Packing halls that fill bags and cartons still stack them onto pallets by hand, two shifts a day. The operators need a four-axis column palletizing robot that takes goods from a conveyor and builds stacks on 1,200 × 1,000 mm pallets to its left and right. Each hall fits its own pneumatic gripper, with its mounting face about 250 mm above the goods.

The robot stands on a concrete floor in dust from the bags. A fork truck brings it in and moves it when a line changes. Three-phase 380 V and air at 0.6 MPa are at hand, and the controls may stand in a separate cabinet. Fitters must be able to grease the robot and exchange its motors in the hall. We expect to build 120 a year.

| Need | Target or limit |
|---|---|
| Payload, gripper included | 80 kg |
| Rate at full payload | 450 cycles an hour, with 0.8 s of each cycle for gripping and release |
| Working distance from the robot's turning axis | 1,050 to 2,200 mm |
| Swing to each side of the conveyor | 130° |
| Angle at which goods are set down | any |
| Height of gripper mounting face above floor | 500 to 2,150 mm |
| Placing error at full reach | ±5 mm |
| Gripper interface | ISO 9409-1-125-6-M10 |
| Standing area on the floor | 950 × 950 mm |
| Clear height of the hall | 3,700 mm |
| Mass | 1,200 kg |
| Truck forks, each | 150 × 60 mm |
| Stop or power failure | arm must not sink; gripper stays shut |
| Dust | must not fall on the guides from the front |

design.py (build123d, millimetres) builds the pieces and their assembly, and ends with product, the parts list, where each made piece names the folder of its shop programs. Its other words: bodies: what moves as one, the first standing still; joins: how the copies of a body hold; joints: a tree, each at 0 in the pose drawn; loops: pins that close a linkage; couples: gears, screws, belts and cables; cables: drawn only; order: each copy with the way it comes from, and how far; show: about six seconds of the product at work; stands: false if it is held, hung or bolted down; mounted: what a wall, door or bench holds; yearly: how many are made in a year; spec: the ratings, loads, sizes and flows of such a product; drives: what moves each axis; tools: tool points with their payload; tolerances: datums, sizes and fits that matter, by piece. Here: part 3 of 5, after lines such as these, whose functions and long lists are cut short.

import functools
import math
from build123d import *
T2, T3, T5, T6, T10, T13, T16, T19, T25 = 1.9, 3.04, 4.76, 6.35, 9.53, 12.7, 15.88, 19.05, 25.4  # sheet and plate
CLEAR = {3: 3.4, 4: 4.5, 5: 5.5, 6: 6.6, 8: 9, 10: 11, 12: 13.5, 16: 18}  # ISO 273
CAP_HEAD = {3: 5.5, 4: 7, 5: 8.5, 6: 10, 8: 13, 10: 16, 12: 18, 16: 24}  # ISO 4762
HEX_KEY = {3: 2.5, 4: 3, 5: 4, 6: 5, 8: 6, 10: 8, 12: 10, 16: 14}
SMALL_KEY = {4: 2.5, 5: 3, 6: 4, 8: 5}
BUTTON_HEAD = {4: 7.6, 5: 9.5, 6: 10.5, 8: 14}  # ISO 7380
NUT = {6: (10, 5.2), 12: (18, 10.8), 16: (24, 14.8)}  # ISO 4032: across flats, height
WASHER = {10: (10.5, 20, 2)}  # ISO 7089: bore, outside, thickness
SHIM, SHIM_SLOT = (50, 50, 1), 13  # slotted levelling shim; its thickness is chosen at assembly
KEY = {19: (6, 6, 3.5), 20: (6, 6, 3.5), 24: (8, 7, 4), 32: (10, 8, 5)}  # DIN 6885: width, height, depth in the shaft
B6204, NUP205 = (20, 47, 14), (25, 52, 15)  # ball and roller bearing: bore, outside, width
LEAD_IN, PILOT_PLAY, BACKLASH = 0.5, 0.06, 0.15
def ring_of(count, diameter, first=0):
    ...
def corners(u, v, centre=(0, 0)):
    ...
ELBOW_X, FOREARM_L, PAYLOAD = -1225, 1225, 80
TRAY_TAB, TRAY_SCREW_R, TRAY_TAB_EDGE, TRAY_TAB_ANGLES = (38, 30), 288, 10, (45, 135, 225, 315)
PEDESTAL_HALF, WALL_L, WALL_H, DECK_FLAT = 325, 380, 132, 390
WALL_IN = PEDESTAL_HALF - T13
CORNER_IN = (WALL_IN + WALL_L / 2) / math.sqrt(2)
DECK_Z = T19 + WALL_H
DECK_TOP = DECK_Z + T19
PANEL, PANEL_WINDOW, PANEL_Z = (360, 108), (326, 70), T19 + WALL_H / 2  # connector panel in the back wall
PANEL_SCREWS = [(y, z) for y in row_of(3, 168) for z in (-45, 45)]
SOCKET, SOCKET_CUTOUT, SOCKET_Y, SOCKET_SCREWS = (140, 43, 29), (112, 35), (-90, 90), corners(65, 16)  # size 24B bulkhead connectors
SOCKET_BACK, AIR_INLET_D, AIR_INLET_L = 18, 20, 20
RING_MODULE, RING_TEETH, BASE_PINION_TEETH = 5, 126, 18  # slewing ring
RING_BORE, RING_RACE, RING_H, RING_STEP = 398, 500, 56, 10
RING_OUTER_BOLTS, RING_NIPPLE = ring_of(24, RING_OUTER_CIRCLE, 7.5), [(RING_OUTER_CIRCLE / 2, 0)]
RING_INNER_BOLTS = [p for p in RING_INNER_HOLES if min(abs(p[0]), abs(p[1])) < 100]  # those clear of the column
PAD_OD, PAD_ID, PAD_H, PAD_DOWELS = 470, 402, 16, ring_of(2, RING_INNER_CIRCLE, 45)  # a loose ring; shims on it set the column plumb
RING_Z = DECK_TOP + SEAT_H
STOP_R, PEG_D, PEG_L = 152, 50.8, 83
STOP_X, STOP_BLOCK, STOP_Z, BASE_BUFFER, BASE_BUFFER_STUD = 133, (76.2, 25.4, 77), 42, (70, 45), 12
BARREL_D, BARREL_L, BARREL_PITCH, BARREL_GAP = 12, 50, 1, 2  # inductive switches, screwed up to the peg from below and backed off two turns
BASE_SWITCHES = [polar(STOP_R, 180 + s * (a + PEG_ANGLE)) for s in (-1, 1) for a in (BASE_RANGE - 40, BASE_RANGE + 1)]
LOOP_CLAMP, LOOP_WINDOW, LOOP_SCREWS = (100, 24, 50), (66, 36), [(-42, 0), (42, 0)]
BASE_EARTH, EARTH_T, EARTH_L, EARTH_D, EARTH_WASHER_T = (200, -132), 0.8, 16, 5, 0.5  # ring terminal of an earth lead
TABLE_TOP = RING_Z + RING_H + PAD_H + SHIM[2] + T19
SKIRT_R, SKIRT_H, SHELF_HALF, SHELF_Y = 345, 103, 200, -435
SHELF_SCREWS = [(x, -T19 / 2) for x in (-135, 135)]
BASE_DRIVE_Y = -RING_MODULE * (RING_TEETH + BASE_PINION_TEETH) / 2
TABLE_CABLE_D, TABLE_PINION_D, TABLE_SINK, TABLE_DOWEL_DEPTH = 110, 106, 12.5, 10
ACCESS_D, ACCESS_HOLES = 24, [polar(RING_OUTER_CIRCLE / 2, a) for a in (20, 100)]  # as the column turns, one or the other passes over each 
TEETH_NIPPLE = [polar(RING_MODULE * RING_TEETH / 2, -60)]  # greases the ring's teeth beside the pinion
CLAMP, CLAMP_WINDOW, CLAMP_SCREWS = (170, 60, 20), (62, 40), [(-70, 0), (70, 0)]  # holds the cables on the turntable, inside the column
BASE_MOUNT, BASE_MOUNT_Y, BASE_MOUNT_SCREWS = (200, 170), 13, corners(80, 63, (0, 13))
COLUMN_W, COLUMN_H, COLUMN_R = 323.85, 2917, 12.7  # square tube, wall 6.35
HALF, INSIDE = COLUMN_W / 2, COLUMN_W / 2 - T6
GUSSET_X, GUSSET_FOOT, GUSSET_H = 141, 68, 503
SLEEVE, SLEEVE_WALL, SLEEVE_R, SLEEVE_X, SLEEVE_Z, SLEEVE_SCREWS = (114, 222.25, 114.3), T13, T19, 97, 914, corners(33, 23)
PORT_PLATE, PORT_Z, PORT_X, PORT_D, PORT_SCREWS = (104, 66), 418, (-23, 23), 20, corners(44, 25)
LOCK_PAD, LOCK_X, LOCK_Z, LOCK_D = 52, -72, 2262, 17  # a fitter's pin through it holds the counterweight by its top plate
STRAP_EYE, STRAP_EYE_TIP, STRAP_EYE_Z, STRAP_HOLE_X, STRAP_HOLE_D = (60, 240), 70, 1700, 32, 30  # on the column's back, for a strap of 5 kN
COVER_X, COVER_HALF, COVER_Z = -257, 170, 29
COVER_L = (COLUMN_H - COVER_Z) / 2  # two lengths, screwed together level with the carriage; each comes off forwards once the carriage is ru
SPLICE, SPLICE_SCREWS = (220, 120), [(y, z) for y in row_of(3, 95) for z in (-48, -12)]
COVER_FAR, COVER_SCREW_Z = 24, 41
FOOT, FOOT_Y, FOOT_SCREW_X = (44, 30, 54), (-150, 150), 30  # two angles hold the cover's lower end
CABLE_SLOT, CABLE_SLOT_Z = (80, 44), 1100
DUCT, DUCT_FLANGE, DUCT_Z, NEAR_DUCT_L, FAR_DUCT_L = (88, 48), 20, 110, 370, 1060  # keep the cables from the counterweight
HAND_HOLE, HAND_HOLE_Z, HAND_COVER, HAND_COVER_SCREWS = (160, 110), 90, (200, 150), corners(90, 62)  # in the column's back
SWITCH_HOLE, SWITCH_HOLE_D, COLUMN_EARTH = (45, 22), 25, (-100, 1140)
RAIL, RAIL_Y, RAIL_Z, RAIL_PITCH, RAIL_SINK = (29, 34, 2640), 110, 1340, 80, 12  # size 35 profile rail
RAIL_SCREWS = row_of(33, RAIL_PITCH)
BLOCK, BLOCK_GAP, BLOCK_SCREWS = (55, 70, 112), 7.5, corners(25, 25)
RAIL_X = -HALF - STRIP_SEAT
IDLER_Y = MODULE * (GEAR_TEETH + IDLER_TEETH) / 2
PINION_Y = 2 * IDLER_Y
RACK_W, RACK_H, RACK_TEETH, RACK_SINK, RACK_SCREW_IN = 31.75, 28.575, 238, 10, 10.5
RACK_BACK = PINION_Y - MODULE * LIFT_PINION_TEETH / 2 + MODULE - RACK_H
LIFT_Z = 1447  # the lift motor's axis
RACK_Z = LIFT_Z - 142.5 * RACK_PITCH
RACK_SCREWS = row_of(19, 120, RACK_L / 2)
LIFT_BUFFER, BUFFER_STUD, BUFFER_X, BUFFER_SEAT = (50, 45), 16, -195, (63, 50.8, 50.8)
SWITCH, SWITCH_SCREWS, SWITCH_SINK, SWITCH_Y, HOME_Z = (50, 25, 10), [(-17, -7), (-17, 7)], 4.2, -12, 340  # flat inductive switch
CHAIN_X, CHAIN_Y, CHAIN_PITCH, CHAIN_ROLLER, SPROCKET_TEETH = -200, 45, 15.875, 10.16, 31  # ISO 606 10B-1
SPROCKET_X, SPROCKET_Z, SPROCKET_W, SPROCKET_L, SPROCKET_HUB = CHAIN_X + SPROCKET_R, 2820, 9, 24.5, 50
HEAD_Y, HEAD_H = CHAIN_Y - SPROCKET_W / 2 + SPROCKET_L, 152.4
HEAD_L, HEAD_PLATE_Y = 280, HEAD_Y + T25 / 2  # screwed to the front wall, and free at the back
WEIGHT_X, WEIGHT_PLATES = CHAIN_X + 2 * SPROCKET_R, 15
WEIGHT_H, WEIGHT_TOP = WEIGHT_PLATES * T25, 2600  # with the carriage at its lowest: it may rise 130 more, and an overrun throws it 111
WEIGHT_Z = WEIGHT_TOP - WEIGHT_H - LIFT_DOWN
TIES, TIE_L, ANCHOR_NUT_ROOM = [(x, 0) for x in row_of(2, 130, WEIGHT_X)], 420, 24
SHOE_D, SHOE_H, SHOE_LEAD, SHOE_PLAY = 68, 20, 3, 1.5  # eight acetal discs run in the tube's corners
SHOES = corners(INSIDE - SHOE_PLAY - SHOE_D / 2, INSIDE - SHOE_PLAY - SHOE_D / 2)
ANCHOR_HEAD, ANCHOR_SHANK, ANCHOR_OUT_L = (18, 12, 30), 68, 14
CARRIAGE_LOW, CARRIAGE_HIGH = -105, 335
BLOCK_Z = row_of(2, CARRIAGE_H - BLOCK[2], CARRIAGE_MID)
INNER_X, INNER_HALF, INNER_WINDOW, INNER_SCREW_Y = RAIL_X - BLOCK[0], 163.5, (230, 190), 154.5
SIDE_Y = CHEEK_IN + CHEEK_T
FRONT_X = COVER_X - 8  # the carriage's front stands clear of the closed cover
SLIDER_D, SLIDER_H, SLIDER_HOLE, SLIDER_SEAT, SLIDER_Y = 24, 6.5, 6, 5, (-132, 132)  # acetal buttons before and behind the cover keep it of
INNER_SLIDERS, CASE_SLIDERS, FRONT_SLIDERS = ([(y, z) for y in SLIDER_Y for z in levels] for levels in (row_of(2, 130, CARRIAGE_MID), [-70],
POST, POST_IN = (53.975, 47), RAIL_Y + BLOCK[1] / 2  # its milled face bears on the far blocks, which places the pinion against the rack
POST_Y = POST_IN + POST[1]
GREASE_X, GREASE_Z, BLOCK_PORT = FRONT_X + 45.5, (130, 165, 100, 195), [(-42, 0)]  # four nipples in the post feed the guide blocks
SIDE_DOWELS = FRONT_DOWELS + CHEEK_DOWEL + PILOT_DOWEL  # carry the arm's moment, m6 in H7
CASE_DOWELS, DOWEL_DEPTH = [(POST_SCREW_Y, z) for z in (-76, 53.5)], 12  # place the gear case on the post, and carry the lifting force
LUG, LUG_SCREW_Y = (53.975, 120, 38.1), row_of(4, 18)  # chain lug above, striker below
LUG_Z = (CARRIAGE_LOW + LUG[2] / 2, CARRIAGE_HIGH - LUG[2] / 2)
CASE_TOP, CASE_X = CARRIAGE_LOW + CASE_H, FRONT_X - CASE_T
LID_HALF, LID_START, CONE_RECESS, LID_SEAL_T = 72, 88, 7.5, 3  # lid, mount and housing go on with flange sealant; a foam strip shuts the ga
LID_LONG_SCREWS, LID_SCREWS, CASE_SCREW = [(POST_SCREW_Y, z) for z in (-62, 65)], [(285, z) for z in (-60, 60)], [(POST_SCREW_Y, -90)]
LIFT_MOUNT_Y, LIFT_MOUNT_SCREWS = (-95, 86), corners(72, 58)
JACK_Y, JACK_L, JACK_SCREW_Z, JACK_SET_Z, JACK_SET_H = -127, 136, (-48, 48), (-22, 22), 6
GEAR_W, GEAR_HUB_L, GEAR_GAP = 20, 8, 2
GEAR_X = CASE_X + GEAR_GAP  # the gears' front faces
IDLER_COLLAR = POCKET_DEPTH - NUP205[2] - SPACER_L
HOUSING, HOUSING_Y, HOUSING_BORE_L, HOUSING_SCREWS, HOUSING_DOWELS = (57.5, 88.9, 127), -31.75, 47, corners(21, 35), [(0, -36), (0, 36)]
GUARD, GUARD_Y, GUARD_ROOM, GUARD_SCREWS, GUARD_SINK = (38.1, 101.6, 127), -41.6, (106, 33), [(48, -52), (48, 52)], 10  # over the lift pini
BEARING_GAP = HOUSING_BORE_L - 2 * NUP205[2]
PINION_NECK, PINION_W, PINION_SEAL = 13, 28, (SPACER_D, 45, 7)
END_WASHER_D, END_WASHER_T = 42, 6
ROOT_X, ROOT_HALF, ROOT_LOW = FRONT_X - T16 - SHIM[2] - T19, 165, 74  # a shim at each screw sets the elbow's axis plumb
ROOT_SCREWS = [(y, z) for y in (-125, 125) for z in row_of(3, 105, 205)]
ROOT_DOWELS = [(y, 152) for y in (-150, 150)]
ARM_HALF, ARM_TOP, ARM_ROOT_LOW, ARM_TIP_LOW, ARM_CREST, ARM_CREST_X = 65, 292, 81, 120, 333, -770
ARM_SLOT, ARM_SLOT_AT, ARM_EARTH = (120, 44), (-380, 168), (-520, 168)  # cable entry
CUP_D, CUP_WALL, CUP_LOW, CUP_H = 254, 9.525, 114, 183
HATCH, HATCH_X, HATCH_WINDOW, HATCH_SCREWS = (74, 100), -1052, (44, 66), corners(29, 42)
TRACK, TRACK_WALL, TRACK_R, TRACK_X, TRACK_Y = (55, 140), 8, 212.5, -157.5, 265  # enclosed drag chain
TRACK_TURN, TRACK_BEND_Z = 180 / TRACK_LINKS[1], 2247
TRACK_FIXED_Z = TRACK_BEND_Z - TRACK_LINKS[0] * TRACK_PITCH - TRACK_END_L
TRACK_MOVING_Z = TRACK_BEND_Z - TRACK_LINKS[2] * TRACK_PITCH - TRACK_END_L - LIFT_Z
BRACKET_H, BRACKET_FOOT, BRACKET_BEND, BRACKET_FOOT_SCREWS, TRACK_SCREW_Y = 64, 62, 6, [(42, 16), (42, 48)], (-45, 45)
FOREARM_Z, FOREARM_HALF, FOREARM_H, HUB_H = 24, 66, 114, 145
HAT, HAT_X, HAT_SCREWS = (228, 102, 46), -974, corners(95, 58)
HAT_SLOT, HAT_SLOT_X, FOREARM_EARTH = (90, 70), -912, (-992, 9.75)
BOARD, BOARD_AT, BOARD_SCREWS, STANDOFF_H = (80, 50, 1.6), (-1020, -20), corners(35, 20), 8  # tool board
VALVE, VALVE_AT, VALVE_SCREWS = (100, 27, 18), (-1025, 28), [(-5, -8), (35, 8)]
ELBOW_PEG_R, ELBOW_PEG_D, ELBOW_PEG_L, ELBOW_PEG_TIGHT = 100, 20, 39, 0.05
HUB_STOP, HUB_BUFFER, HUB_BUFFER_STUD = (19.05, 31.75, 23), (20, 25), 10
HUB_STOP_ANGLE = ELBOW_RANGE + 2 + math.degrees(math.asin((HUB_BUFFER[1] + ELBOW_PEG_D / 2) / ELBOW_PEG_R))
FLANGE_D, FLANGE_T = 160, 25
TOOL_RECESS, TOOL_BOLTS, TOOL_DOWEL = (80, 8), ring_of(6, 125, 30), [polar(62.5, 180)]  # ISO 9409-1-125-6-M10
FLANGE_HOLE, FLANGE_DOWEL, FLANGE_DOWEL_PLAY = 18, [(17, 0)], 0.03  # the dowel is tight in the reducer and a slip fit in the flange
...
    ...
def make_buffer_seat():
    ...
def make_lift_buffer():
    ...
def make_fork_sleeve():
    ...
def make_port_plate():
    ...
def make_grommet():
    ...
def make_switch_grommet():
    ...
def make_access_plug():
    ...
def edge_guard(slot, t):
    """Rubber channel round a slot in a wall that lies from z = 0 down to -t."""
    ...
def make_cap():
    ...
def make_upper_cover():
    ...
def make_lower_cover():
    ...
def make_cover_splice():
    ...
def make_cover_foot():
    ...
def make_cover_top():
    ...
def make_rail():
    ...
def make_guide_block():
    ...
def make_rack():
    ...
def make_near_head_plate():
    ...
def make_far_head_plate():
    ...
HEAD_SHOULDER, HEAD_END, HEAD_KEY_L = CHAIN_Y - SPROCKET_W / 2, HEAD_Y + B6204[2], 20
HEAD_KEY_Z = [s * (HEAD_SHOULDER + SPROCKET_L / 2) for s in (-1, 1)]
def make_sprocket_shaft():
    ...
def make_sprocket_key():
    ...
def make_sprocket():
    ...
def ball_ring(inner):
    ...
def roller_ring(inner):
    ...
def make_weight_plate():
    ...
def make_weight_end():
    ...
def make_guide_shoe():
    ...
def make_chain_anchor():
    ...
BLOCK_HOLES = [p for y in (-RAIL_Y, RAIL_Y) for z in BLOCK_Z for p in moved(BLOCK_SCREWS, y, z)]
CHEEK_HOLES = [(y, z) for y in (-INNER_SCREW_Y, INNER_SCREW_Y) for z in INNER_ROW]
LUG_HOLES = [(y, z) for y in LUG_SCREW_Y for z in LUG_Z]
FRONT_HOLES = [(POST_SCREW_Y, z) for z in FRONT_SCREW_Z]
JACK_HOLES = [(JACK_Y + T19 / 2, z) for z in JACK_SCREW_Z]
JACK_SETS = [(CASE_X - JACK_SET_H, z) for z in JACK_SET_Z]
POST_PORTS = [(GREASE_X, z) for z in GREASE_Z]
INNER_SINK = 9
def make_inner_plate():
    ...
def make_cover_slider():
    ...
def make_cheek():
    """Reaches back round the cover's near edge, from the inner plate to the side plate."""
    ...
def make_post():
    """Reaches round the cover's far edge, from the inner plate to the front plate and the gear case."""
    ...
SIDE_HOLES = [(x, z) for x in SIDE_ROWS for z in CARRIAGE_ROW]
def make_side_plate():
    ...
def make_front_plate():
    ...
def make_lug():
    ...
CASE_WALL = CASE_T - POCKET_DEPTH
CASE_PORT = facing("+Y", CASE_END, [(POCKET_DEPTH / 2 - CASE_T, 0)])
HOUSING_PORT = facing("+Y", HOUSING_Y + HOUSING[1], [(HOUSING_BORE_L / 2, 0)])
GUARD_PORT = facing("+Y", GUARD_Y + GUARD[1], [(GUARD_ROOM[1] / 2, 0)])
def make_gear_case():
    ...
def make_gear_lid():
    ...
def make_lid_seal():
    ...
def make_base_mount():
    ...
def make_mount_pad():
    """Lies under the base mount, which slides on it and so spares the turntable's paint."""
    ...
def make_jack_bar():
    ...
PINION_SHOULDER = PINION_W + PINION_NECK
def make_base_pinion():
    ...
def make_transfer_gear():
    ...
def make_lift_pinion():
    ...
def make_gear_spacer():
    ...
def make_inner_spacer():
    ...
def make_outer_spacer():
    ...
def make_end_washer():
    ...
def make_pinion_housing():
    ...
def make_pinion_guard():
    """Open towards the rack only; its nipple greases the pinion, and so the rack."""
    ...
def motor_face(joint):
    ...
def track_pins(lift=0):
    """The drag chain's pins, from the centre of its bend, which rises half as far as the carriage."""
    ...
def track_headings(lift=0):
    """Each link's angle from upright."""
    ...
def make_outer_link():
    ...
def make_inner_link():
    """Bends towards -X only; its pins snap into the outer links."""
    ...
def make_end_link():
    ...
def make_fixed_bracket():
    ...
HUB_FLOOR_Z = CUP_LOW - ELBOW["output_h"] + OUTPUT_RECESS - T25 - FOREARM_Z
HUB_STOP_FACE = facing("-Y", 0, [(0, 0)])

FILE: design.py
TOOL_FLANGE = [(FLANGE_HOLE, TOOL_RECESS[1]), TOOL_RECESS, *stepped(TOOL_RECESS[0], 0, 1)[::-1], (FLANGE_D - 2, 0), (FLANGE_D, 1), (FLANGE_D, FLANGE_T - 1), (FLANGE_D - 2, FLANGE_T),
               *stepped(WRIST["output"], FLANGE_T, -1), (WRIST["output"], FLANGE_T - OUTPUT_RECESS), (FLANGE_HOLE, FLANGE_T - OUTPUT_RECESS)]
FLANGE_WEB, FLANGE_SINK = FLANGE_T - OUTPUT_RECESS - TOOL_RECESS[1], 6.5


@piece
def make_tool_flange():
    with BuildPart() as flange:
        revolve(turned(TOOL_FLANGE), Axis.Z)
        counterbore(facing("-Z", TOOL_RECESS[1], WRIST["output_bolts"]), WRIST["output_bolt"], FLANGE_WEB, FLANGE_SINK)
        ream(facing("-Z", TOOL_RECESS[1], FLANGE_DOWEL), 6 + FLANGE_DOWEL_PLAY, FLANGE_WEB)
        tap(facing("-Z", 0, TOOL_BOLTS), 10, 15, blind=True)
        ream(facing("-Z", 0, TOOL_DOWEL), 10, 12, blind=True)
    return flange.part


# ================================================================ drives; each stands on its mounting face, with the output towards -Z
def motor_bolts(motor):
    return ring_of(4, motor["circle"], 45)


def rotor_profile(motor, play=0):
    """Shaft, magnet stack and encoder disc."""
    d, core, length = motor["shaft"] + 2 * play, 0.5 * motor["frame"] + 2 * play, motor["length"]
    steps = [(d, 22 - play), (core, 22 - play), (core, 0.68 * length + play), (d, 0.68 * length + play), (d, length - 22 - play), (core - 8, length - 22 - play), (core - 8, length - 18 + play), (0, length - 18 + play)]
    return [(0, -motor["reach"]), (d - 1, -motor["reach"]), (d, 0.5 - motor["reach"]), *steps]


def motor_case(motor):
    with BuildPart() as case:
        with BuildSketch() as outline:
            Rectangle(motor["frame"], motor["frame"])
            chamfer(outline.vertices(), motor["corner"])
        extrude(amount=motor["length"])
        revolve(turned([(0, 0), (motor["pilot"] - PILOT_PLAY, 0), (motor["pilot"] - PILOT_PLAY, 0.5 - MOTOR_PILOT_H), (motor["pilot"] - 1, -MOTOR_PILOT_H), (0, -MOTOR_PILOT_H)]), Axis.Z)
        with Locations(*facing("+X", motor["frame"] / 2, [(y, motor["plug_z"]) for y in PLUG_Y])):
            Cylinder(PLUG_D / 2, PLUG_L, align=ON_FLOOR)
        revolve(turned(rotor_profile(motor, 0.04)), Axis.Z, mode=Mode.SUBTRACT)
        tap(facing("-Z", 0, motor_bolts(motor)), motor["screw"], 2 * motor["screw"], blind=True)
    return case.part


@piece
def make_motor_plug():
    """Stands on its socket's end; its ring screws over the socket."""
    d, length = MOTOR_PLUG
    tail = length - PLUG_THREAD
    with BuildPart() as plug:
        revolve(turned([(0, -PLUG_THREAD), (d, -PLUG_THREAD), (d, 10), (d - 3, 10), (d - 3, tail - 12), (d - 9, tail), (0, tail)]), Axis.Z)
        tap(facing("-Z", -PLUG_THREAD, [(0, 0)]), PLUG_D, PLUG_THREAD, blind=True, pitch=1)
    return plug.part


def plug_tips(motor):
    return facing("+X", motor["frame"] / 2 + PLUG_L, [(y, motor["plug_z"]) for y in PLUG_Y])


def motor_rotor(motor):
    with BuildPart() as rotor:
        revolve(turned(rotor_profile(motor)), Axis.Z)
        extrude(key_outline(motor["shaft"], -motor["reach"] / 2 - 4, motor["reach"] - 14), KEY[motor["shaft"]][1])
    return rotor.part


def gearbox_side(radius, face):
    """Level with the input shaft's set screw, below a motor's flange at face."""
    return facing("+Y", radius, [(0, face - SET_SCREW_BELOW)])


def grease_side(radius, face):
    return [Rot(0, 0, GREASE_ANGLE - 90) * p for p in gearbox_side(radius, face)]


def input_shaft(motor, face, d, stub, low, side):
    """Takes the motor's keyed shaft, whose flange lies at face; its stub is the sun or eccentric shaft."""
    top, floor = face - 6, face - motor["reach"] - 1
    with BuildPart() as shaft:
        revolve(turned([(0, low), (stub, low), (stub, floor - 4), (d, floor - 4), (d, top - 1.5), (d - 2, top), (motor["shaft"] + 1, top), (motor["shaft"], top - 0.5), (motor["shaft"], floor), (0, floor)]), Axis.Z)
        keyway(motor["shaft"], floor, top)
        tap(side(d / 2, face), 5, d / 2 - 5)
    return shaft.part


def scalloped_square():
    with BuildSketch() as outline:
        Rectangle(GEARBOX_W, GEARBOX_W)
        with Locations(*corners(GEARBOX_W / 2, GEARBOX_W / 2)):
            Circle(GEARBOX_SCALLOP, mode=Mode.SUBTRACT)
    return outline.sketch


CARRIER, CARRIER_NECK, SUN_D, SUN_LOW, COUPLING_D = (84, 40, 100), 45, 20, 70, 40  # planet carrier: diameter, from, to
GEARBOX_FACE = GEARBOX_L + GEARBOX_ADAPTER_L


def carrier_profile(play=0):
    d, low, high = CARRIER
    return [(CARRIER_NECK + 2 * play, -GEARBOX_PILOT[1]), (CARRIER_NECK + 2 * play, low - play), (d + 2 * play, low - play), (d + 2 * play, high + play), (SUN_D + 0.08, high + play)]


@piece
def make_gearbox_housing():
    d, height = GEARBOX_PILOT[0] - PILOT_PLAY, GEARBOX_PILOT[1]
    with BuildPart() as housing:
        with BuildSketch():
            RectangleRounded(GEARBOX_FLANGE, GEARBOX_FLANGE, 12)
        extrude(amount=GEARBOX_FLANGE_T)
        extrude(scalloped_square(), GEARBOX_L)
        revolve(turned([(0, 0), (d, 0), (d, 0.5 - height), (d - 1, -height), (0, -height)]), Axis.Z)
        revolve(turned([(0, -height), *carrier_profile(0.04), (SUN_D + 0.08, GEARBOX_L), (0, GEARBOX_L)]), Axis.Z, mode=Mode.SUBTRACT)
        tap(facing("-Z", 0, GEARBOX_BOLTS), 8, GEARBOX_FLANGE_T)
    return housing.part


@piece
def make_gearbox_adapter():
    with BuildPart() as adapter:
        extrude(scalloped_square(), GEARBOX_ADAPTER_L)
        with BuildSketch(Plane.XY.offset(GEARBOX_ADAPTER_L)):
            RectangleRounded(GEARBOX_W, GEARBOX_W, 8)
        extrude(amount=-GEARBOX_FLANGE_T)
        Hole(COUPLING_D / 2 + 0.04)
        top = facing("+Z", GEARBOX_ADAPTER_L, [(0, 0)])
        bore(top, BASE_MOTOR["pilot"], MOTOR_PILOT_H + 1)
        drill(facing("+Z", GEARBOX_ADAPTER_L, motor_bolts(BASE_MOTOR)), CLEAR[8], GEARBOX_FLANGE_T)
        drill(gearbox_side(GEARBOX_W / 2, GEARBOX_ADAPTER_L), 8, GEARBOX_W / 2)
    return adapter.part


@piece
def make_gearbox_input():
    return input_shaft(BASE_MOTOR, GEARBOX_FACE, COUPLING_D, SUN_D, SUN_LOW, gearbox_side)


def gearbox_output(shaft):
    d, nose = shaft["d"], shaft["nose"]
    end = -nose - shaft["length"]
    with BuildPart() as output:
        revolve(turned([(0, end), (d - 1, end), (d, end + 0.5), (d, -nose), (CARRIER_NECK, -nose), *carrier_profile()[1:], (SUN_D + 0.08, SUN_LOW - 1), (0, SUN_LOW - 1)]), Axis.Z)
        if shaft["keyed"]:
            extrude(key_outline(d, end + shaft["length"] / 2, shaft["length"] - 4), KEY[d][1])
            tap(facing("-Z", end, [(0, 0)]), 8, 16, blind=True)
    return output.part


def cycloid_profile(joint, play=0):
    """The output carrier, with the room of its two discs and main bearings."""
    d, top = joint["output"] - PILOT_PLAY + 2 * play, joint["spigot_h"] - 10 + play
    waist = min(d, joint["spigot"] - 16 + 2 * play)
    return [(d, 0.5 - joint["output_h"]), (d, -13 - play), (d + 8, -13 - play), (d + 8, -4 + play), (waist, -4 + play), (waist, top), (joint["input"] / 2 + 0.08, top)]


def o_ring_z(joint):
    return joint["spigot_h"] - 5.5


def reducer_case(joint):
    spigot, top, groove = joint["spigot"] - PILOT_PLAY, joint["spigot_h"], o_ring_z(joint)
    root = joint["spigot"] - 2 * 0.8 * O_RING_CORD
    body = [(joint["body"], -joint["body_h"]), (joint["body"], -joint["flange_t"])] if joint["body"] else []
    with BuildPart() as case:
        revolve(turned([(0, -joint["body_h"]), *body, (joint["flange"], -joint["flange_t"]), (joint["flange"], 0), (spigot, 0), (spigot, groove - 2), (root, groove - 2),
                        (root, groove + 2), (spigot, groove + 2), (spigot, top - 1), (spigot - 2, top), (0, top)]), Axis.Z)
        room = cycloid_profile(joint, 0.04)
        revolve(turned([(0, room[0][1]), *room[:-1], (joint["input"] + 4, room[-1][1]), (joint["input"] + 4, top), (0, top)]), Axis.Z, mode=Mode.SUBTRACT)
        tap(facing("+Z", 0, joint["bolts"]), joint["bolt"], joint["flange_t"])
        if joint is ELBOW:
            ream(facing("+Z", 0, [(ELBOW_PEG_R, 0)]), ELBOW_PEG_D + 0.2, joint["flange_t"])
    return case.part


def reducer_output(joint):
    low = -joint["output_h"]
    with BuildPart() as output:
        revolve(turned([(0, low), (joint["output"] - 1, low), *cycloid_profile(joint), (joint["input"] / 2 + 0.08, -1), (0, -1)]), Axis.Z)
        tap(facing("-Z", low, joint["output_bolts"]), joint["output_bolt"], 2 * joint["output_bolt"] + 2, blind=True)
        tap(facing("-Z", low, [(0, 0)]), 8, joint["output_h"] - 1)
        if joint is WRIST:
            ream(facing("-Z", low, FLANGE_DOWEL), 6, 8, blind=True)
    return output.part


def reducer_input(joint):
    return input_shaft(joint["motor"], motor_face(joint), joint["input"], joint["input"] / 2, 0, grease_side)


def adapter_profile(joint):
    flange, flange_t, body, height = joint["adapter"]
    register, pilot, seal = joint["spigot_h"] - joint["floor"] + 0.5, joint["motor"]["pilot"], joint["seal"][1]
    return [(flange - 1, 0), (flange, 0.5), (flange, flange_t), (body, flange_t), (body, height - 0.5), (body - 1, height), *stepped(pilot, height, -1), (pilot, height - MOTOR_PILOT_H - 1),
            *stepped(seal, height - MOTOR_PILOT_H - 1, -1), (seal, height - SEAL_BELOW), (joint["input"] + 6, height - SEAL_BELOW), (joint["input"] + 6, register),
            (joint["spigot"], register), (joint["spigot"], 1.5), (joint["spigot"] + 1.5, 0)]


def motor_screw_level(joint):
    """The face of the adapter that the motor's screws are sunk into."""
    return joint["spigot_h"] - joint["floor"] + 0.5 if joint["motor"]["circle"] < joint["spigot"] else 0


def grease_place(joint):
    """The grease port also lets a key reach the input shaft's set screw."""
    return grease_side(joint["adapter"][2] / 2, joint["adapter"][3])


def motor_adapter(joint):
    """Comes off with its motor, and leaves the reducer's screws tight."""
    motor, height, level = joint["motor"], joint["adapter"][3], motor_screw_level(joint)
    with BuildPart() as adapter:
        revolve(turned(adapter_profile(joint)), Axis.Z)
        drill(facing("-Z", 0, joint["adapter_bolts"]), CLEAR[joint["bolt"]], joint["adapter"][1])
        drill(facing("-Z", 0, joint["bolts"]), CAP_HEAD[joint["bolt"]] + 1, joint["adapter"][1])
        counterbore(facing("-Z", level, motor_bolts(motor)), motor["screw"], height - level, joint["motor_sink"])
        drill(grease_place(joint), 6.8, (joint["adapter"][2] - joint["input"]) / 2)
        tap(grease_place(joint), 8, 12, blind=True)
    return adapter.part


@piece
def make_elbow_adapter():
    return motor_adapter(ELBOW)


@piece
def make_wrist_adapter():
    return motor_adapter(WRIST)


def lip_seal(d, outside, width):
    return revolved([(outside, 0), (outside, width), (d + 2, width), (d, width - 3), (d, 2), (d + 3, 2), (d + 3, width - 2), (outside - 3, width - 2), (outside - 3, 0)])


@piece
def make_screw_seal():
    return sawn_tube(CAP_HEAD[6], 1.65, WRIST["screw_seal"])


def o_ring_bore(joint):
    return joint["spigot"] - 5


def o_ring(joint):
    with BuildPart() as ring:
        Torus((o_ring_bore(joint) + O_RING_CORD) / 2, O_RING_CORD / 2)
    return ring.part


base_motor, lift_motor, elbow_motor, wrist_motor = (piece(functools.partial(motor_case, m)) for m in (BASE_MOTOR, LIFT_MOTOR, ELBOW_MOTOR, WRIST_MOTOR))
elbow_input, wrist_input = (piece(functools.partial(reducer_input, j)) for j in (ELBOW, WRIST))
base_output, lift_output = (piece(functools.partial(gearbox_output, s)) for s in (BASE_SHAFT, LIFT_SHAFT))
elbow_case, wrist_case = (piece(functools.partial(reducer_case, j)) for j in (ELBOW, WRIST))
elbow_output, wrist_output = (piece(functools.partial(reducer_output, j)) for j in (ELBOW, WRIST))

# ================================================================ standard fasteners
@functools.cache
def fastener(standard, d, length):
    shank = [(0, -length), (d - 1, -length), (d, 0.5 - length)]
    if standard == "ISO2338":
        return revolved([(0, 0), (0.8 * d, 0), (d, 0.1 * d), (d, length - 0.1 * d), (0.8 * d, length), (0, length)])
    if standard == "ROD":
        return revolved([*shank, (d, 0), (0, 0)])
    if standard == "ISO7089":
        inside, outside, t = WASHER[d]
        return sawn_tube(outside, (outside - inside) / 2, t)
    if standard == "ISO4032":
        with BuildPart() as nut:
            with BuildSketch():
                RegularPolygon(NUT[d][0] / 2, 6, major_radius=False)
                Circle(d / 2, mode=Mode.SUBTRACT)
            extrude(amount=NUT[d][1])
        return nut.part
    if standard == "ISO4762":
        head, socket = [(d, 0), (CAP_HEAD[d], 0), (CAP_HEAD[d], 0.9 * d), (CAP_HEAD[d] - 0.2 * d, d), (0, d)], HEX_KEY[d]
    elif standard == "ISO7380":
        head, socket = [(d, 0), (BUTTON_HEAD[d], 0), (BUTTON_HEAD[d], 0.08 * d), (0.86 * BUTTON_HEAD[d], 0.3 * d), (0.8 * d, 0.55 * d), (0, 0.55 * d)], SMALL_KEY[d]
    elif standard == "ISO10642":
        head, socket = [(d, -0.62 * d), (2.24 * d, 0), (0, 0)], SMALL_KEY[d]
    else:
        head, socket = [(d, 0), (0, 0)], d / 2
    with BuildPart() as screw:
        revolve(turned(shank + head), Axis.Z)
        with BuildSketch(Plane.XY.offset(head[-1][1])):
            RegularPolygon(socket / 2, 6, major_radius=False)
        extrude(amount=-0.4 * d, mode=Mode.SUBTRACT)
    return screw.part


# ================================================================ places
def frame(origin, z_dir, x_dir):
    return Plane(origin, x_dir=x_dir, z_dir=z_dir).location


def within(parent, places):
    return [parent * p for p in places]


FLIP = Rot(180, 0, 0)
COLUMN = Pos(0, 0, TABLE_TOP)
CARRIAGE = COLUMN * Pos(0, 0, LIFT_Z)
FOREARM = CARRIAGE * Pos(ELBOW_X, 0, FOREARM_Z)
FOREARM_TOP = FOREARM * Pos(0, 0, FOREARM_H / 2)
PANEL_AT = Pos(PEDESTAL_HALF, 0, PANEL_Z)
WEIGHT_AT = COLUMN * Pos(0, 0, WEIGHT_Z)
HEAD_AT = COLUMN * frame((SPROCKET_X, 0, SPROCKET_Z), (0, 1, 0), (0, 0, 1))
BASE_MOUNT_AT = COLUMN * Pos(0, BASE_DRIVE_Y, T10)
BASE_GEARBOX_AT = BASE_MOUNT_AT * Pos(0, 0, T10)
BASE_MOTOR_AT = BASE_GEARBOX_AT * Pos(0, 0, GEARBOX_FACE) * Rot(0, 0, 90)
BASE_MESH = Rot(0, 0, 180 / BASE_PINION_TEETH)
BASE_PINION_AT = BASE_GEARBOX_AT * BASE_MESH * Pos(0, 0, -BASE_SHAFT["nose"] - BASE_PINION_L)
LIFT_MOUNT_AT = CARRIAGE * frame((CASE_X, 0, 0), (-1, 0, 0), (0, 0, 1))
LIFT_GEARBOX_AT = LIFT_MOUNT_AT * Pos(0, 0, T10) * Rot(0, 0, 90)
LIFT_MOTOR_AT = LIFT_GEARBOX_AT * Pos(0, 0, GEARBOX_FACE)
DRIVE_GEAR_AT = CARRIAGE * frame((GEAR_X + GEAR_W, 0, 0), (-1, 0, 0), (0, 1, 0))
IDLER_AT = CARRIAGE * frame((FRONT_X - CASE_WALL, IDLER_Y, 0), (-1, 0, 0), (0, 1, 0))
SHAFT_AT = CARRIAGE * frame((FRONT_X + HOUSING_BORE_L, PINION_Y, 0), (-1, 0, 0), (0, -1, 0))  # the lift pinion's shoulder
DRIVEN_GEAR_AT = CARRIAGE * frame((GEAR_X, PINION_Y, 0), (1, 0, 0), (0, -1, 0))
ELBOW_AT = CARRIAGE * Pos(ELBOW_X, 0, CUP_LOW)
WRIST_AT = FOREARM * Pos(-FOREARM_L, 0, -HUB_H / 2)
ELBOW_MOTOR_AT, WRIST_MOTOR_AT = ELBOW_AT * Pos(0, 0, motor_face(ELBOW)), WRIST_AT * Pos(0, 0, motor_face(WRIST))
FLANGE_AT = WRIST_AT * Pos(0, 0, OUTPUT_RECESS - WRIST["output_h"] - FLANGE_T)
FIXED_BRACKET_AT = COLUMN * Pos(TRACK_X + TRACK_OUT, HALF, TRACK_FIXED_Z)
MOVING_BRACKET_AT = CARRIAGE * Pos(TRACK_X - TRACK_OUT, ARM_HALF, TRACK_MOVING_Z + BRACKET_H) * Rot(0, 180, 0)
TRACK_PINS = [COLUMN * Pos(TRACK_X, TRACK_Y, TRACK_BEND_Z) * Pos(pin) for pin in track_pins()]
LINKS = [pin * Rot(0, -heading, 0) for pin, heading in zip(TRACK_PINS, track_headings())]
SLEEVE_PADS = [COLUMN * Rot(0, 0, a) * Pos(x, HALF, SLEEVE_Z) for a in (180, 0) for x in (-SLEEVE_X, SLEEVE_X)]
SLEEVES = [pad * Pos(0, T13, 0) for pad in SLEEVE_PADS]
HAND_COVER_AT, SPLICE_AT = COLUMN * Pos(HALF, 0, HAND_HOLE_Z), COLUMN * Pos(COVER_X + T2, 0, COVER_Z + COVER_L)
PAD_AT = COLUMN * Pos(0, 0, -T19 - SHIM[2]) * FLIP
SHIMS = ([COLUMN * frame((x, y, -T19), (0, 0, -1), (x, y, 0)) for x, y in RING_INNER_BOLTS]
         + [CARRIAGE * frame((FRONT_X - T16, y, z), (-1, 0, 0), (0, 0, 1) if z == ROOT_SCREWS[-1][1] else (0, y, 0)) for y, z in ROOT_SCREWS])
LIFT_BUFFERS = within(COLUMN, facing("+Z", 0, [(BUFFER_X, 0)]) + facing("-Z", BUFFER_SEAT_Z, [(BUFFER_X, 0)]))
BLOCKS = [CARRIAGE * Pos(RAIL_X, y, z) * turn for y in (-RAIL_Y, RAIL_Y) for z, turn in zip(BLOCK_Z, (Pos(), FLIP))]
SLIDERS = within(CARRIAGE, facing("-X", INNER_X - T19, INNER_SLIDERS) + facing("+X", FRONT_X, CASE_SLIDERS + FRONT_SLIDERS))
END_WASHER_AT = BASE_PINION_AT * Pos(0, 0, BASE_PINION_SINK) * FLIP
GUARD_AT = CARRIAGE * Pos(FRONT_X + HOUSING[0], PINION_Y, 0)
LIFT_BEARINGS = [SHAFT_AT, SHAFT_AT * Pos(0, 0, NUP205[2] + BEARING_GAP), IDLER_AT * Pos(0, 0, IDLER_COLLAR)]
HEAD_BEARINGS = [HEAD_AT * turn * Pos(0, 0, HEAD_Y) for turn in (FLIP, Pos())]
WEIGHT_ENDS = [WEIGHT_AT, WEIGHT_AT * Pos(0, 0, WEIGHT_H) * FLIP]
SHOE_PLACES = [end * p for end in WEIGHT_ENDS for p in facing("-Z", 0, SHOES)]
ANCHOR_FEET = [link * Pos(x, y, z) for link, x, z in ((CARRIAGE, CHAIN_X, CARRIAGE_HIGH), (WEIGHT_AT, WEIGHT_X, WEIGHT_H)) for y in (-CHAIN_Y, CHAIN_Y)]
BARRELS = facing("+Z", TABLE_TOP - T19 - PEG_L - BARREL_GAP, BASE_SWITCHES)
STOP_AT = Pos(STOP_X, 0, DECK_TOP)
EARTHS = [frame((*BASE_EARTH, DECK_Z), (0, 0, -1), (1, 0, 0)), COLUMN * frame((COLUMN_EARTH[0], HALF, COLUMN_EARTH[1]), (0, 1, 0), (1, 0, 0)),
          CARRIAGE * frame((ARM_EARTH[0], ARM_HALF, ARM_EARTH[1]), (0, 1, 0), (1, 0, 0)), FOREARM_TOP * Pos(*FOREARM_EARTH, 0)]
EARTH_SCREWS = [earth * Pos(0, 0, EARTH_T + EARTH_WASHER_T) for earth in EARTHS]
BOARD_PLACE = FOREARM_TOP * Pos(*BOARD_AT, STANDOFF_H)
HUB_STOPS = [FOREARM * Rot(0, 0, s * HUB_STOP_ANGLE) * Pos(ELBOW_PEG_R, 0, HUB_FLOOR_Z + T25 + HUB_STOP[2] / 2) * turn for s, turn in ((-1, FLIP), (1, Pos()))]
HUB_BUFFERS = [stop * HUB_STOP_FACE[0] for stop in HUB_STOPS]
MOTOR_PLUGS = within(ELBOW_MOTOR_AT, plug_tips(ELBOW_MOTOR)) + within(WRIST_MOTOR_AT, plug_tips(WRIST_MOTOR))
# Grease goes to the slewing ring's race and teeth, the four guide blocks, the gear case, the lift pinion's bearings and the rack; the chains are oiled and looked over under the cap.
NIPPLES = (facing("+Z", RING_Z + RING_H - RING_STEP, RING_NIPPLE) + within(COLUMN, facing("+Z", 0, TEETH_NIPPLE)) + within(CARRIAGE, facing("+Y", POST_Y, POST_PORTS))
           + within(CARRIAGE * Pos(FRONT_X, 0, 0), CASE_PORT + within(Pos(0, PINION_Y, 0), HOUSING_PORT)) + within(GUARD_AT, GUARD_PORT))
FITTINGS = (within(COLUMN, facing("-Z", -T19, TEETH_NIPPLE)) + within(CARRIAGE, facing("-Y", POST_IN, POST_PORTS))
            + [block * facing("+Z", BLOCK[2] / 2, BLOCK_PORT)[0] for block in BLOCKS])
REDUCER_NIPPLES = [at * Pos(0, 0, joint["floor"]) * grease_place(joint)[0] for joint, at in ((ELBOW, ELBOW_AT), (WRIST, WRIST_AT))]


def motor_screw_seats(joint, at):
    return within(at, facing("-Z", joint["floor"] + motor_screw_level(joint) + joint["motor_sink"], motor_bolts(joint["motor"])))


def joint_screws(name, joint, at, body, output):
    adapter, motor = at * Pos(0, 0, joint["floor"]), joint["motor"]
    return {
        f"{name} case screw": ("ISO4762", joint["bolt"], joint["case_screw"], body, within(adapter, facing("+Z", 0, joint["bolts"]))),
        f"{name} adapter screw": ("ISO4762", joint["bolt"], joint["adapter_screw"], body, within(adapter, facing("+Z", joint["adapter"][1], joint["adapter_bolts"]))),
        f"{name} motor screw": ("ISO4762", motor["screw"], joint["motor_screw"], body, [seat * Pos(0, 0, joint["screw_seal"]) for seat in motor_screw_seats(joint, at)]),
        f"{name} set screw": ("ISO4026", 5, 5, f"{name.lower()} rotor", within(at, grease_side(motor["shaft"] / 2 + 5, motor_face(joint)))),
        f"{name} grease plug": ("ISO4026", 8, 10, output, within(at, facing("-Z", -joint["output_h"], [(0, 0)]))),
    }


def track_screws(bracket, wall_y):
    return within(bracket, facing("+X", T5, [(TRACK_Y + y - wall_y, BRACKET_H / 2) for y in TRACK_SCREW_Y]))


# Cap screws are class 12.9, button and countersunk heads 10.9. Threads get medium threadlocker, which also seals the grease plugs; earth screws go in dry, on bare metal.
# Name: standard, size, length, body, places.
FASTENERS = {
    "Panel screw": ("ISO7380", 5, 12, "base", within(PANEL_AT, facing("+X", T5, PANEL_SCREWS))),
    "Tray screw": ("ISO7380", 5, 6, "base", facing("-Z", T19 - T2, TRAY_SCREWS)),
    "Socket screw": ("ISO4762", 4, 8, "base", within(PANEL_AT, facing("+X", T5 + 4, [p for y in SOCKET_Y for p in moved(SOCKET_SCREWS, y)]))),
    "Loop clamp screw": ("ISO4762", 6, 60, "base", within(LOOP_CLAMP_AT, facing("-Z", DECK_Z - LOOP_CLAMP[2], LOOP_SCREWS))),
    "Base earth screw": ("ISO4762", 4, 6, "base", [EARTH_SCREWS[0]]),
    "Column earth screw": ("ISO4762", 4, 6, "column", [EARTH_SCREWS[1]]),
    "Arm earth screw": ("ISO4762", 4, 6, "carriage", [EARTH_SCREWS[2]]),
    "Forearm earth screw": ("ISO4762", 4, 6, "forearm", [EARTH_SCREWS[3]]),
    "Outer ring screw": ("ISO4762", 12, 60, "base", facing("+Z", RING_Z + RING_H - RING_STEP, RING_OUTER_BOLTS)),
    "Inner ring screw": ("ISO4762", 12, 45, "column", within(COLUMN, facing("+Z", -TABLE_SINK, RING_INNER_BOLTS))),
    "Pad dowel": ("ISO2338", 10, 24, "column", within(COLUMN, facing("-Z", TABLE_DOWEL_DEPTH - 1 - T19, PAD_DOWELS))),
    "Clamp screw": ("ISO4762", 6, 30, "column", within(COLUMN, facing("+Z", CLAMP[2], CLAMP_SCREWS))),
    "Hand cover screw": ("ISO7380", 5, 8, "column", within(HAND_COVER_AT, facing("+X", T3, HAND_COVER_SCREWS))),
    "Round skirt screw": ("ISO7380", 5, 10, "column", within(COLUMN, round_skirt_places(SKIRT_R))),
    "Shelf skirt screw": ("ISO7380", 5, 10, "column", within(COLUMN, facing("-Y", SHELF_Y, SHELF_SCREWS))),
    "Base mount screw": ("ISO4762", 10, 35, "column", within(BASE_MOUNT_AT, facing("+Z", T10, BASE_MOUNT_SCREWS))),
    "Base gearbox screw": ("ISO10642", 8, 20, "column", within(BASE_MOUNT_AT, facing("-Z", 0, GEARBOX_BOLTS))),
    "Base motor screw": ("ISO4762", 8, 25, "column", within(BASE_MOTOR_AT, facing("-Z", -GEARBOX_FLANGE_T, motor_bolts(BASE_MOTOR)))),
    "Base set screw": ("ISO4026", 5, 10, "base rotor", within(BASE_GEARBOX_AT, gearbox_side(BASE_MOTOR["shaft"] / 2 + 10, GEARBOX_FACE))),
    "Base pinion screw": ("ISO10642", 8, 20, "base pinion", [END_WASHER_AT * Pos(0, 0, END_WASHER_T)]),
    "Sleeve screw": ("ISO4762", 10, 25, "column", [s * p for s in SLEEVES for p in facing("+Y", SLEEVE_WALL, SLEEVE_SCREWS)]),
    "Port screw": ("ISO7380", 4, 8, "column", within(COLUMN, facing("-Y", -HALF - T3, moved(PORT_SCREWS, 0, PORT_Z)))),
    "Rail screw": ("ISO4762", 8, 25, "column", within(COLUMN, facing("-X", RAIL_X - RAIL[0] + RAIL_SINK, [(y, RAIL_Z + z) for y in (-RAIL_Y, RAIL_Y) for z in RAIL_SCREWS]))),
    "Rack screw": ("ISO4762", 8, 30, "column", within(COLUMN, facing("-X", RAIL_X - RACK_W + RACK_SINK, [(RACK_BACK + RACK_SCREW_IN, RACK_Z + z) for z in RACK_SCREWS]))),
    "Lift switch screw": ("ISO4762", 4, 12, "column", [COLUMN * s * p for s in LIFT_SWITCHES for p in facing("+Z", SWITCH[2] - SWITCH_SINK, SWITCH_SCREWS)]),
    "Head screw": ("ISO4762", 10, 25, "column", within(COLUMN, facing("-X", -HALF, HEAD_HOLES))),
    "Cap screw": ("ISO10642", 5, 12, "column", within(COLUMN, facing("+Z", COLUMN_H + T5, CAP_HOLES))),
    "Foot screw": ("ISO4762", 8, 20, "column", within(COLUMN, facing("+Z", T5, FOOT_HOLES))),
    "Cover screw": ("ISO7380", 6, 8, "column", within(COLUMN, facing("-X", COVER_X, [(y, COVER_SCREW_Z) for y in FOOT_Y]))),
    "Splice screw": ("ISO7380", 5, 6, "column", within(SPLICE_AT, facing("-X", -T2, SPLICE_SCREWS))),
    "Fixed bracket screw": ("ISO4762", 6, 10, "column", within(FIXED_BRACKET_AT, facing("+Y", T5, BRACKET_FOOT_SCREWS))),
    "Fixed end screw": ("ISO7380", 6, 12, "column", track_screws(FIXED_BRACKET_AT, HALF)),
    "Tie rod": ("ROD", 16, TIE_L, "counterweight", within(WEIGHT_AT, facing("+Z", (WEIGHT_H + TIE_L) / 2, TIES))),
    "Tie nut": ("ISO4032", 16, 0, "counterweight", within(WEIGHT_AT, facing("-Z", 0, TIES) + facing("+Z", WEIGHT_H, TIES))),
    "Shoe washer": ("ISO7089", 10, 0, "counterweight", [shoe * Pos(0, 0, SHOE_H) for shoe in SHOE_PLACES]),
    "Shoe screw": ("ISO4762", 10, 40, "counterweight", [shoe * Pos(0, 0, SHOE_H + WASHER[10][2]) for shoe in SHOE_PLACES]),
    "Weight anchor nut": ("ISO4032", 12, 0, "counterweight", [foot * side for foot in ANCHOR_FEET[2:] for side in (Pos(), Pos(0, 0, -T25) * FLIP)]),
    "Carriage anchor nut": ("ISO4032", 12, 0, "carriage", [foot * side for foot in ANCHOR_FEET[:2] for side in (Pos(), Pos(0, 0, -LUG[2]) * FLIP)]),
    "Block screw": ("ISO4762", 8, 20, "carriage", within(CARRIAGE, facing("-X", INNER_X - T19 + INNER_SINK, BLOCK_HOLES))),
    "Inner plate screw": ("ISO4762", 8, 25, "carriage", within(CARRIAGE, facing("-X", INNER_X - T19 + INNER_SINK, CHEEK_HOLES + LUG_HOLES))),
    "Slider screw": ("ISO10642", 5, 12, "carriage", [slider * Pos(0, 0, SLIDER_SEAT) for slider in SLIDERS]),
    "Side plate screw": ("ISO7380", 8, 25, "carriage", within(CARRIAGE, facing("-Y", -SIDE_Y - T10, SIDE_HOLES))),
    "Front plate screw": ("ISO4762", 8, 30, "carriage", within(CARRIAGE, facing("-X", FRONT_X - T16, FRONT_HOLES))),
    "Case screw": ("ISO4762", 8, 50, "carriage", within(CARRIAGE, facing("-X", CASE_X, CASE_SCREW))),
    "Long lid screw": ("ISO4762", 8, 60, "carriage", within(CARRIAGE, facing("-X", CASE_X - T10, LID_LONG_SCREWS))),
    "Lid screw": ("ISO4762", 6, 20, "carriage", within(CARRIAGE, facing("-X", CASE_X - T10, LID_SCREWS))),
    "Housing screw": ("ISO10642", 8, 25, "carriage", within(CARRIAGE, facing("-X", FRONT_X - CASE_WALL, moved(HOUSING_SCREWS, PINION_Y)))),
    "Housing dowel": ("ISO2338", 6, 16, "carriage", within(CARRIAGE, facing("-X", FRONT_X + 9, moved(HOUSING_DOWELS, PINION_Y)))),
    "Lift mount screw": ("ISO4762", 8, 25, "carriage", within(CARRIAGE, facing("-X", CASE_X - T10, LIFT_MOUNT_SCREWS))),
    "Lift gearbox screw": ("ISO10642", 8, 20, "carriage", within(LIFT_MOUNT_AT, facing("-Z", 0, GEARBOX_BOLTS))),
    "Lift motor screw": ("ISO4762", 8, 25, "carriage", within(LIFT_MOTOR_AT, facing("-Z", -GEARBOX_FLANGE_T, motor_bolts(LIFT_MOTOR)))),
    "Lift set screw": ("ISO4026", 5, 10, "lift rotor", within(LIFT_GEARBOX_AT, gearbox_side(LIFT_MOTOR["shaft"] / 2 + 10, GEARBOX_FACE))),
    "Jack bar screw": ("ISO4762", 8, 35, "carriage", within(CARRIAGE, facing("-X", CASE_X - T19, JACK_HOLES))),
    "Jack screw": ("ISO4026", 6, 40, "carriage", within(CARRIAGE, facing("-Y", LIFT_MOUNT_Y[0] - 40, JACK_SETS))),
    "Jack lock nut": ("ISO4032", 6, 0, "carriage", within(CARRIAGE, facing("-Y", JACK_Y, JACK_SETS))),
    "Side dowel": ("ISO2338", 8, 20, "carriage", within(CARRIAGE, facing("-Y", -SIDE_Y + DOWEL_DEPTH - 1, SIDE_DOWELS))),
    "Case dowel": ("ISO2338", 8, 40, "carriage", within(CARRIAGE, facing("-X", FRONT_X + DOWEL_DEPTH - 1, CASE_DOWELS))),
    "Guard screw": ("ISO4762", 5, 35, "carriage", within(GUARD_AT, facing("+X", GUARD[0] - GUARD_SINK, GUARD_SCREWS))),
    "Root screw": ("ISO4762", 12, 35, "carriage", within(CARRIAGE, facing("-X", ROOT_X, ROOT_SCREWS))),
    "Root dowel": ("ISO2338", 12, 30, "carriage", within(CARRIAGE, facing("-X", FRONT_X - 1, ROOT_DOWELS))),
    "Hatch screw": ("ISO7380", 4, 8, "carriage", within(CARRIAGE, facing("+Z", ARM_TOP + T2, moved(HATCH_SCREWS, HATCH_X)))),
    "Moving bracket screw": ("ISO4762", 6, 12, "carriage", within(MOVING_BRACKET_AT, facing("+Y", T5, BRACKET_FOOT_SCREWS))),
    "Moving end screw": ("ISO7380", 6, 12, "carriage", track_screws(MOVING_BRACKET_AT, ARM_HALF)),
    **joint_screws("Elbow", ELBOW, ELBOW_AT, "carriage", "forearm"),
    "Hub screw": ("ISO4762", 10, 40, "forearm", within(FOREARM, facing("-Z", HUB_FLOOR_Z, ELBOW["output_bolts"]))),
    "Hat screw": ("ISO7380", 4, 6, "forearm", within(FOREARM_TOP, facing("+Z", T2, moved(HAT_SCREWS, HAT_X)))),
    "Board screw": ("ISO4762", 3, 6, "forearm", within(BOARD_PLACE, facing("+Z", BOARD[2], BOARD_SCREWS))),
    "Valve screw": ("ISO4762", 3, 25, "forearm", within(FOREARM_TOP, facing("+Z", VALVE[2], moved(VALVE_SCREWS, *VALVE_AT)))),
    **joint_screws("Wrist", WRIST, WRIST_AT, "forearm", "flange"),
    "Flange screw": ("ISO4762", 6, 20, "flange", within(FLANGE_AT, facing("-Z", TOOL_RECESS[1] + FLANGE_SINK, WRIST["output_bolts"]))),
    "Flange dowel": ("ISO2338", 6, 16, "flange", within(FLANGE_AT, facing("+Z", FLANGE_T - OUTPUT_RECESS - 9, FLANGE_DOWEL))),
}


def fitted(name):
    standard, d, length, _, places = FASTENERS[name]
    return [place * fastener(standard, d, length) for place in places]


if __name__ == "__main__":
    assembly = Compound(children=[
        Location() * make_floor_plate(),  # Floor plate-1
        Pos(0, 0, T19 - T2) * make_tray(),  # Tray-1
        *[Rot(0, 0, a) * Pos(TRAY_SCREW_R, 0, T19) * make_tray_tab() for a in TRAY_TAB_ANGLES],  # Tray tab
        *[Rot(0, 0, a) * Pos(WALL_IN, 0, PANEL_Z) * make_pedestal_wall() for a in (90, 180, 270)],  # Pedestal wall
        Pos(WALL_IN, 0, PANEL_Z) * make_pedestal_back(),  # Pedestal back-1
        *[Rot(0, 0, a) * Pos(CORNER_IN, 0, PANEL_Z) * make_pedestal_corner() for a in (45, 135, 225, 315)],  # Pedestal corner
        Pos(0, 0, DECK_Z) * make_deck(),  # Deck-1
        Pos(0, 0, DECK_TOP) * make_ring_seat(),  # Ring seat-1
        PANEL_AT * make_connector_panel(),  # Connector panel-1
        PANEL_AT * Pos(T5, SOCKET_Y[0], 0) * make_socket(),  # Power socket-1
        PANEL_AT * Pos(T5, SOCKET_Y[1], 0) * make_socket(),  # Signal socket-1
        PANEL_AT * facing("+X", T5, [(0, 0)])[0] * make_air_inlet(),  # Air inlet-1
        PANEL_AT * frame((T5 + AIR_INLET_L, 0, 0), (1, 0, 0), (0, 0, 1)) * make_non_return_valve(),  # Non-return valve-1
        PANEL_AT * facing("-X", 0, [(0, 0)])[0] * thin_nut(16),  # Air inlet nut-1
        STOP_AT * make_stop_block(),  # Stop block-1
        *[STOP_AT * p * make_base_buffer() for p in stop_faces()],  # Base buffer
        *[p * make_barrel_switch() for p in BARRELS],  # Base switch
        *[p * thin_nut(BARREL_D) for p in facing("-Z", DECK_Z, BASE_SWITCHES)],  # Switch nut
        LOOP_CLAMP_AT * Pos(0, 0, DECK_Z) * make_loop_clamp(),  # Loop clamp-1
        *[p * make_earth_terminal() for p in EARTHS],  # Earth terminal
        *[p * Pos(0, 0, EARTH_T) * make_earth_washer() for p in EARTHS],  # Earth washer
        Pos(0, 0, RING_Z) * make_slewing_outer(),  # Slewing outer ring-1
        Pos(0, 0, RING_Z) * make_slewing_inner(),  # Slewing inner ring-1

        COLUMN * make_turntable(),  # Turntable-1
        PAD_AT * make_ring_pad(),  # Ring pad-1
        *[p * make_shim() for p in SHIMS],  # Shim
        *[COLUMN * p * make_access_plug() for p in facing("+Z", 0, ACCESS_HOLES)],  # Access plug
        COLUMN * Pos(-STOP_R, 0, -T19) * FLIP * make_stop_peg(),  # Stop peg-1
        COLUMN * make_cable_clamp(),  # Cable clamp-1
        COLUMN * make_round_skirt(),  # Round skirt-1
        COLUMN * Pos(0, SHELF_Y, 0) * make_shelf_skirt(),  # Shelf skirt-1
        COLUMN * Pos(0, 0, -SKIRT_H) * make_shelf_floor(),  # Shelf floor-1
        COLUMN * make_column(),  # Column-1
        *[p * make_sleeve_backing() for p in SLEEVE_PADS],  # Sleeve backing
        COLUMN * Pos(0, -INSIDE, DUCT_Z) * make_near_duct(),  # Near duct-1
        COLUMN * Rot(0, 0, 180) * Pos(0, -INSIDE, DUCT_Z) * make_far_duct(),  # Far duct-1
        HAND_COVER_AT * make_hand_cover(),  # Hand cover-1

        COLUMN * frame((0, HALF, CABLE_SLOT_Z), (0, 1, 0), (1, 0, 0)) * edge_guard(CABLE_SLOT, T6),  # Column edge guard-1
        COLUMN * facing("-X", -HALF, [SWITCH_HOLE])[0] * make_switch_grommet(),  # Switch grommet-1
        *[COLUMN * p * make_switch() for p in LIFT_SWITCHES],  # Lift switch
        *[COLUMN * Rot(0, 0, a) * frame((x, HALF, 0), (-1, 0, 0), (0, 0, 1)) * make_gusset() for a in (180, 0) for x in (-GUSSET_X, GUSSET_X)],  # Gusset
        *[COLUMN * p * make_lock_pad() for p in facing("-Y", -HALF, [(LOCK_X, LOCK_Z)]) + facing("+Y", HALF, [(LOCK_X, LOCK_Z)])],  # Lock pad
        COLUMN * Pos(HALF, 0, STRAP_EYE_Z) * make_strap_eye(),  # Strap eye-1
        COLUMN * Pos(-HALF, 0, RAIL_Z) * make_near_strip(),  # Near strip-1
        COLUMN * Pos(-HALF, 0, RAIL_Z) * make_far_strip(),  # Far strip-1
        COLUMN * Pos(-HALF, 0, BUFFER_SEAT_Z) * make_buffer_seat(),  # Buffer seat-1
        *[p * make_lift_buffer() for p in LIFT_BUFFERS],  # Lift buffer
        *[p * make_fork_sleeve() for p in SLEEVES],  # Fork sleeve
        COLUMN * Pos(0, -HALF, PORT_Z) * make_port_plate(),  # Port plate-1
        *[COLUMN * p * make_grommet() for p in facing("-Y", -HALF - T3, [(x, PORT_Z) for x in PORT_X])],  # Grommet
        COLUMN * Pos(COVER_X, 0, COVER_Z) * make_lower_cover(),  # Lower cover-1
        COLUMN * Pos(COVER_X, 0, COVER_Z + COVER_L) * make_upper_cover(),  # Upper cover-1
        COLUMN * Pos(COVER_X + T2, 0, COLUMN_H) * make_cover_top(),  # Cover top-1
        SPLICE_AT * make_cover_splice(),  # Cover splice-1
        *[COLUMN * Pos(COVER_X + T2, y, 0) * make_cover_foot() for y in FOOT_Y],  # Cover foot
        COLUMN * Pos(0, 0, COLUMN_H) * make_cap(),  # Cap-1
        *[COLUMN * Pos(RAIL_X, y, RAIL_Z) * make_rail() for y in (-RAIL_Y, RAIL_Y)],  # Rail
        COLUMN * Pos(RAIL_X, RACK_BACK, RACK_Z) * make_rack(),  # Rack-1
        FIXED_BRACKET_AT * make_fixed_bracket(),  # Fixed bracket-1
        *[p * make_end_link() for p in (TRACK_PINS[0], TRACK_PINS[-1] * Rot(0, 0, 180))],  # End link
        *[p * make_inner_link() for p in LINKS[::2]],  # Inner link
        *[p * make_outer_link() for p in LINKS[1::2]],  # Outer link

        BASE_MOUNT_AT * make_mount_pad(),  # Mount pad-1
        BASE_MOUNT_AT * make_base_mount(),  # Base mount-1
        BASE_GEARBOX_AT * make_gearbox_housing(),  # Base gearbox housing-1
        BASE_GEARBOX_AT * Pos(0, 0, GEARBOX_L) * make_gearbox_adapter(),  # Base gearbox adapter-1
        BASE_GEARBOX_AT * make_gearbox_input(),  # Base gearbox input-1
        BASE_GEARBOX_AT * BASE_MESH * base_output(),  # Base gearbox output-1
        BASE_MOTOR_AT * base_motor(),  # Base motor-1
        BASE_GEARBOX_AT * Pos(0, 0, GEARBOX_FACE) * motor_rotor(BASE_MOTOR),  # Base rotor-1
        BASE_PINION_AT * make_base_pinion(),  # Base pinion-1
        END_WASHER_AT * make_end_washer(),  # End washer-1

        COLUMN * Pos(0, -HEAD_PLATE_Y, COLUMN_H) * make_near_head_plate(),  # Near head plate-1
        COLUMN * Pos(0, HEAD_PLATE_Y, COLUMN_H) * make_far_head_plate(),  # Far head plate-1
        HEAD_AT * make_sprocket_shaft(),  # Sprocket shaft-1
        *[HEAD_AT * Pos(0, 0, z) * make_sprocket_key() for z in HEAD_KEY_Z],  # Sprocket key
        *[HEAD_AT * turn * Pos(0, 0, HEAD_SHOULDER) * make_sprocket() for turn in (FLIP, Pos())],  # Sprocket
        *[p * ball_ring(True) for p in HEAD_BEARINGS],  # Head bearing inner
        *[p * ball_ring(False) for p in HEAD_BEARINGS],  # Head bearing outer
        *[p * make_weight_end() for p in WEIGHT_ENDS],  # Weight end
        *[WEIGHT_AT * Pos(0, 0, k * T25) * make_weight_plate() for k in range(1, WEIGHT_PLATES - 1)],  # Weight plate
        *[p * make_guide_shoe() for p in SHOE_PLACES],  # Guide shoe
        *[p * Pos(0, 0, ANCHOR_OUT_L) * make_chain_anchor() for p in ANCHOR_FEET],  # Chain anchor

        *[p * make_guide_block() for p in BLOCKS],  # Guide block
        *[p * nipple(6) for p in NIPPLES],  # Grease nipple
        *[p * make_line_fitting() for p in FITTINGS],  # Line fitting
        *[p * make_cover_slider() for p in SLIDERS],  # Cover slider
        CARRIAGE * Pos(INNER_X, 0, 0) * make_inner_plate(),  # Inner plate-1
        CARRIAGE * Pos(INNER_X, 0, 0) * make_cheek(),  # Cheek-1
        CARRIAGE * Pos(FRONT_X, 0, 0) * make_post(),  # Post-1
        *[CARRIAGE * Pos(INNER_X, 0, z) * make_lug() for z in LUG_Z],  # Lug
        CARRIAGE * Pos(FRONT_X, -SIDE_Y, 0) * make_side_plate(),  # Side plate-1
        CARRIAGE * Pos(FRONT_X, 0, 0) * make_front_plate(),  # Front plate-1
        CARRIAGE * Pos(FRONT_X, 0, 0) * make_gear_case(),  # Gear case-1
        CARRIAGE * Pos(CASE_X, 0, 0) * make_gear_lid(),  # Gear lid-1
        CARRIAGE * Pos(CASE_X, LID_START, 0) * make_lid_seal(),  # Lid seal-1
        CARRIAGE * Pos(CASE_X, JACK_Y, 0) * make_jack_bar(),  # Jack bar-1
        CARRIAGE * Pos(FRONT_X, PINION_Y, 0) * make_pinion_housing(),  # Pinion housing-1
        SHAFT_AT * Pos(0, 0, -PINION_SHOULDER) * make_lift_pinion(),  # Lift pinion-1
        GUARD_AT * make_pinion_guard(),  # Pinion guard-1
        GUARD_AT * facing("-X", 0, [(0, 0)])[0] * lip_seal(*PINION_SEAL),  # Pinion seal-1
        *[p * roller_ring(True) for p in LIFT_BEARINGS],  # Lift bearing inner
        *[p * roller_ring(False) for p in LIFT_BEARINGS],  # Lift bearing outer
        SHAFT_AT * Pos(0, 0, NUP205[2]) * make_inner_spacer(),  # Inner spacer-1
        SHAFT_AT * Pos(0, 0, NUP205[2]) * make_outer_spacer(),  # Outer spacer-1
        *[p * Pos(0, 0, NUP205[2]) * make_gear_spacer() for p in LIFT_BEARINGS[1:]],  # Gear spacer
        *[p * make_transfer_gear() for p in (DRIVE_GEAR_AT, DRIVEN_GEAR_AT)],  # Transfer gear
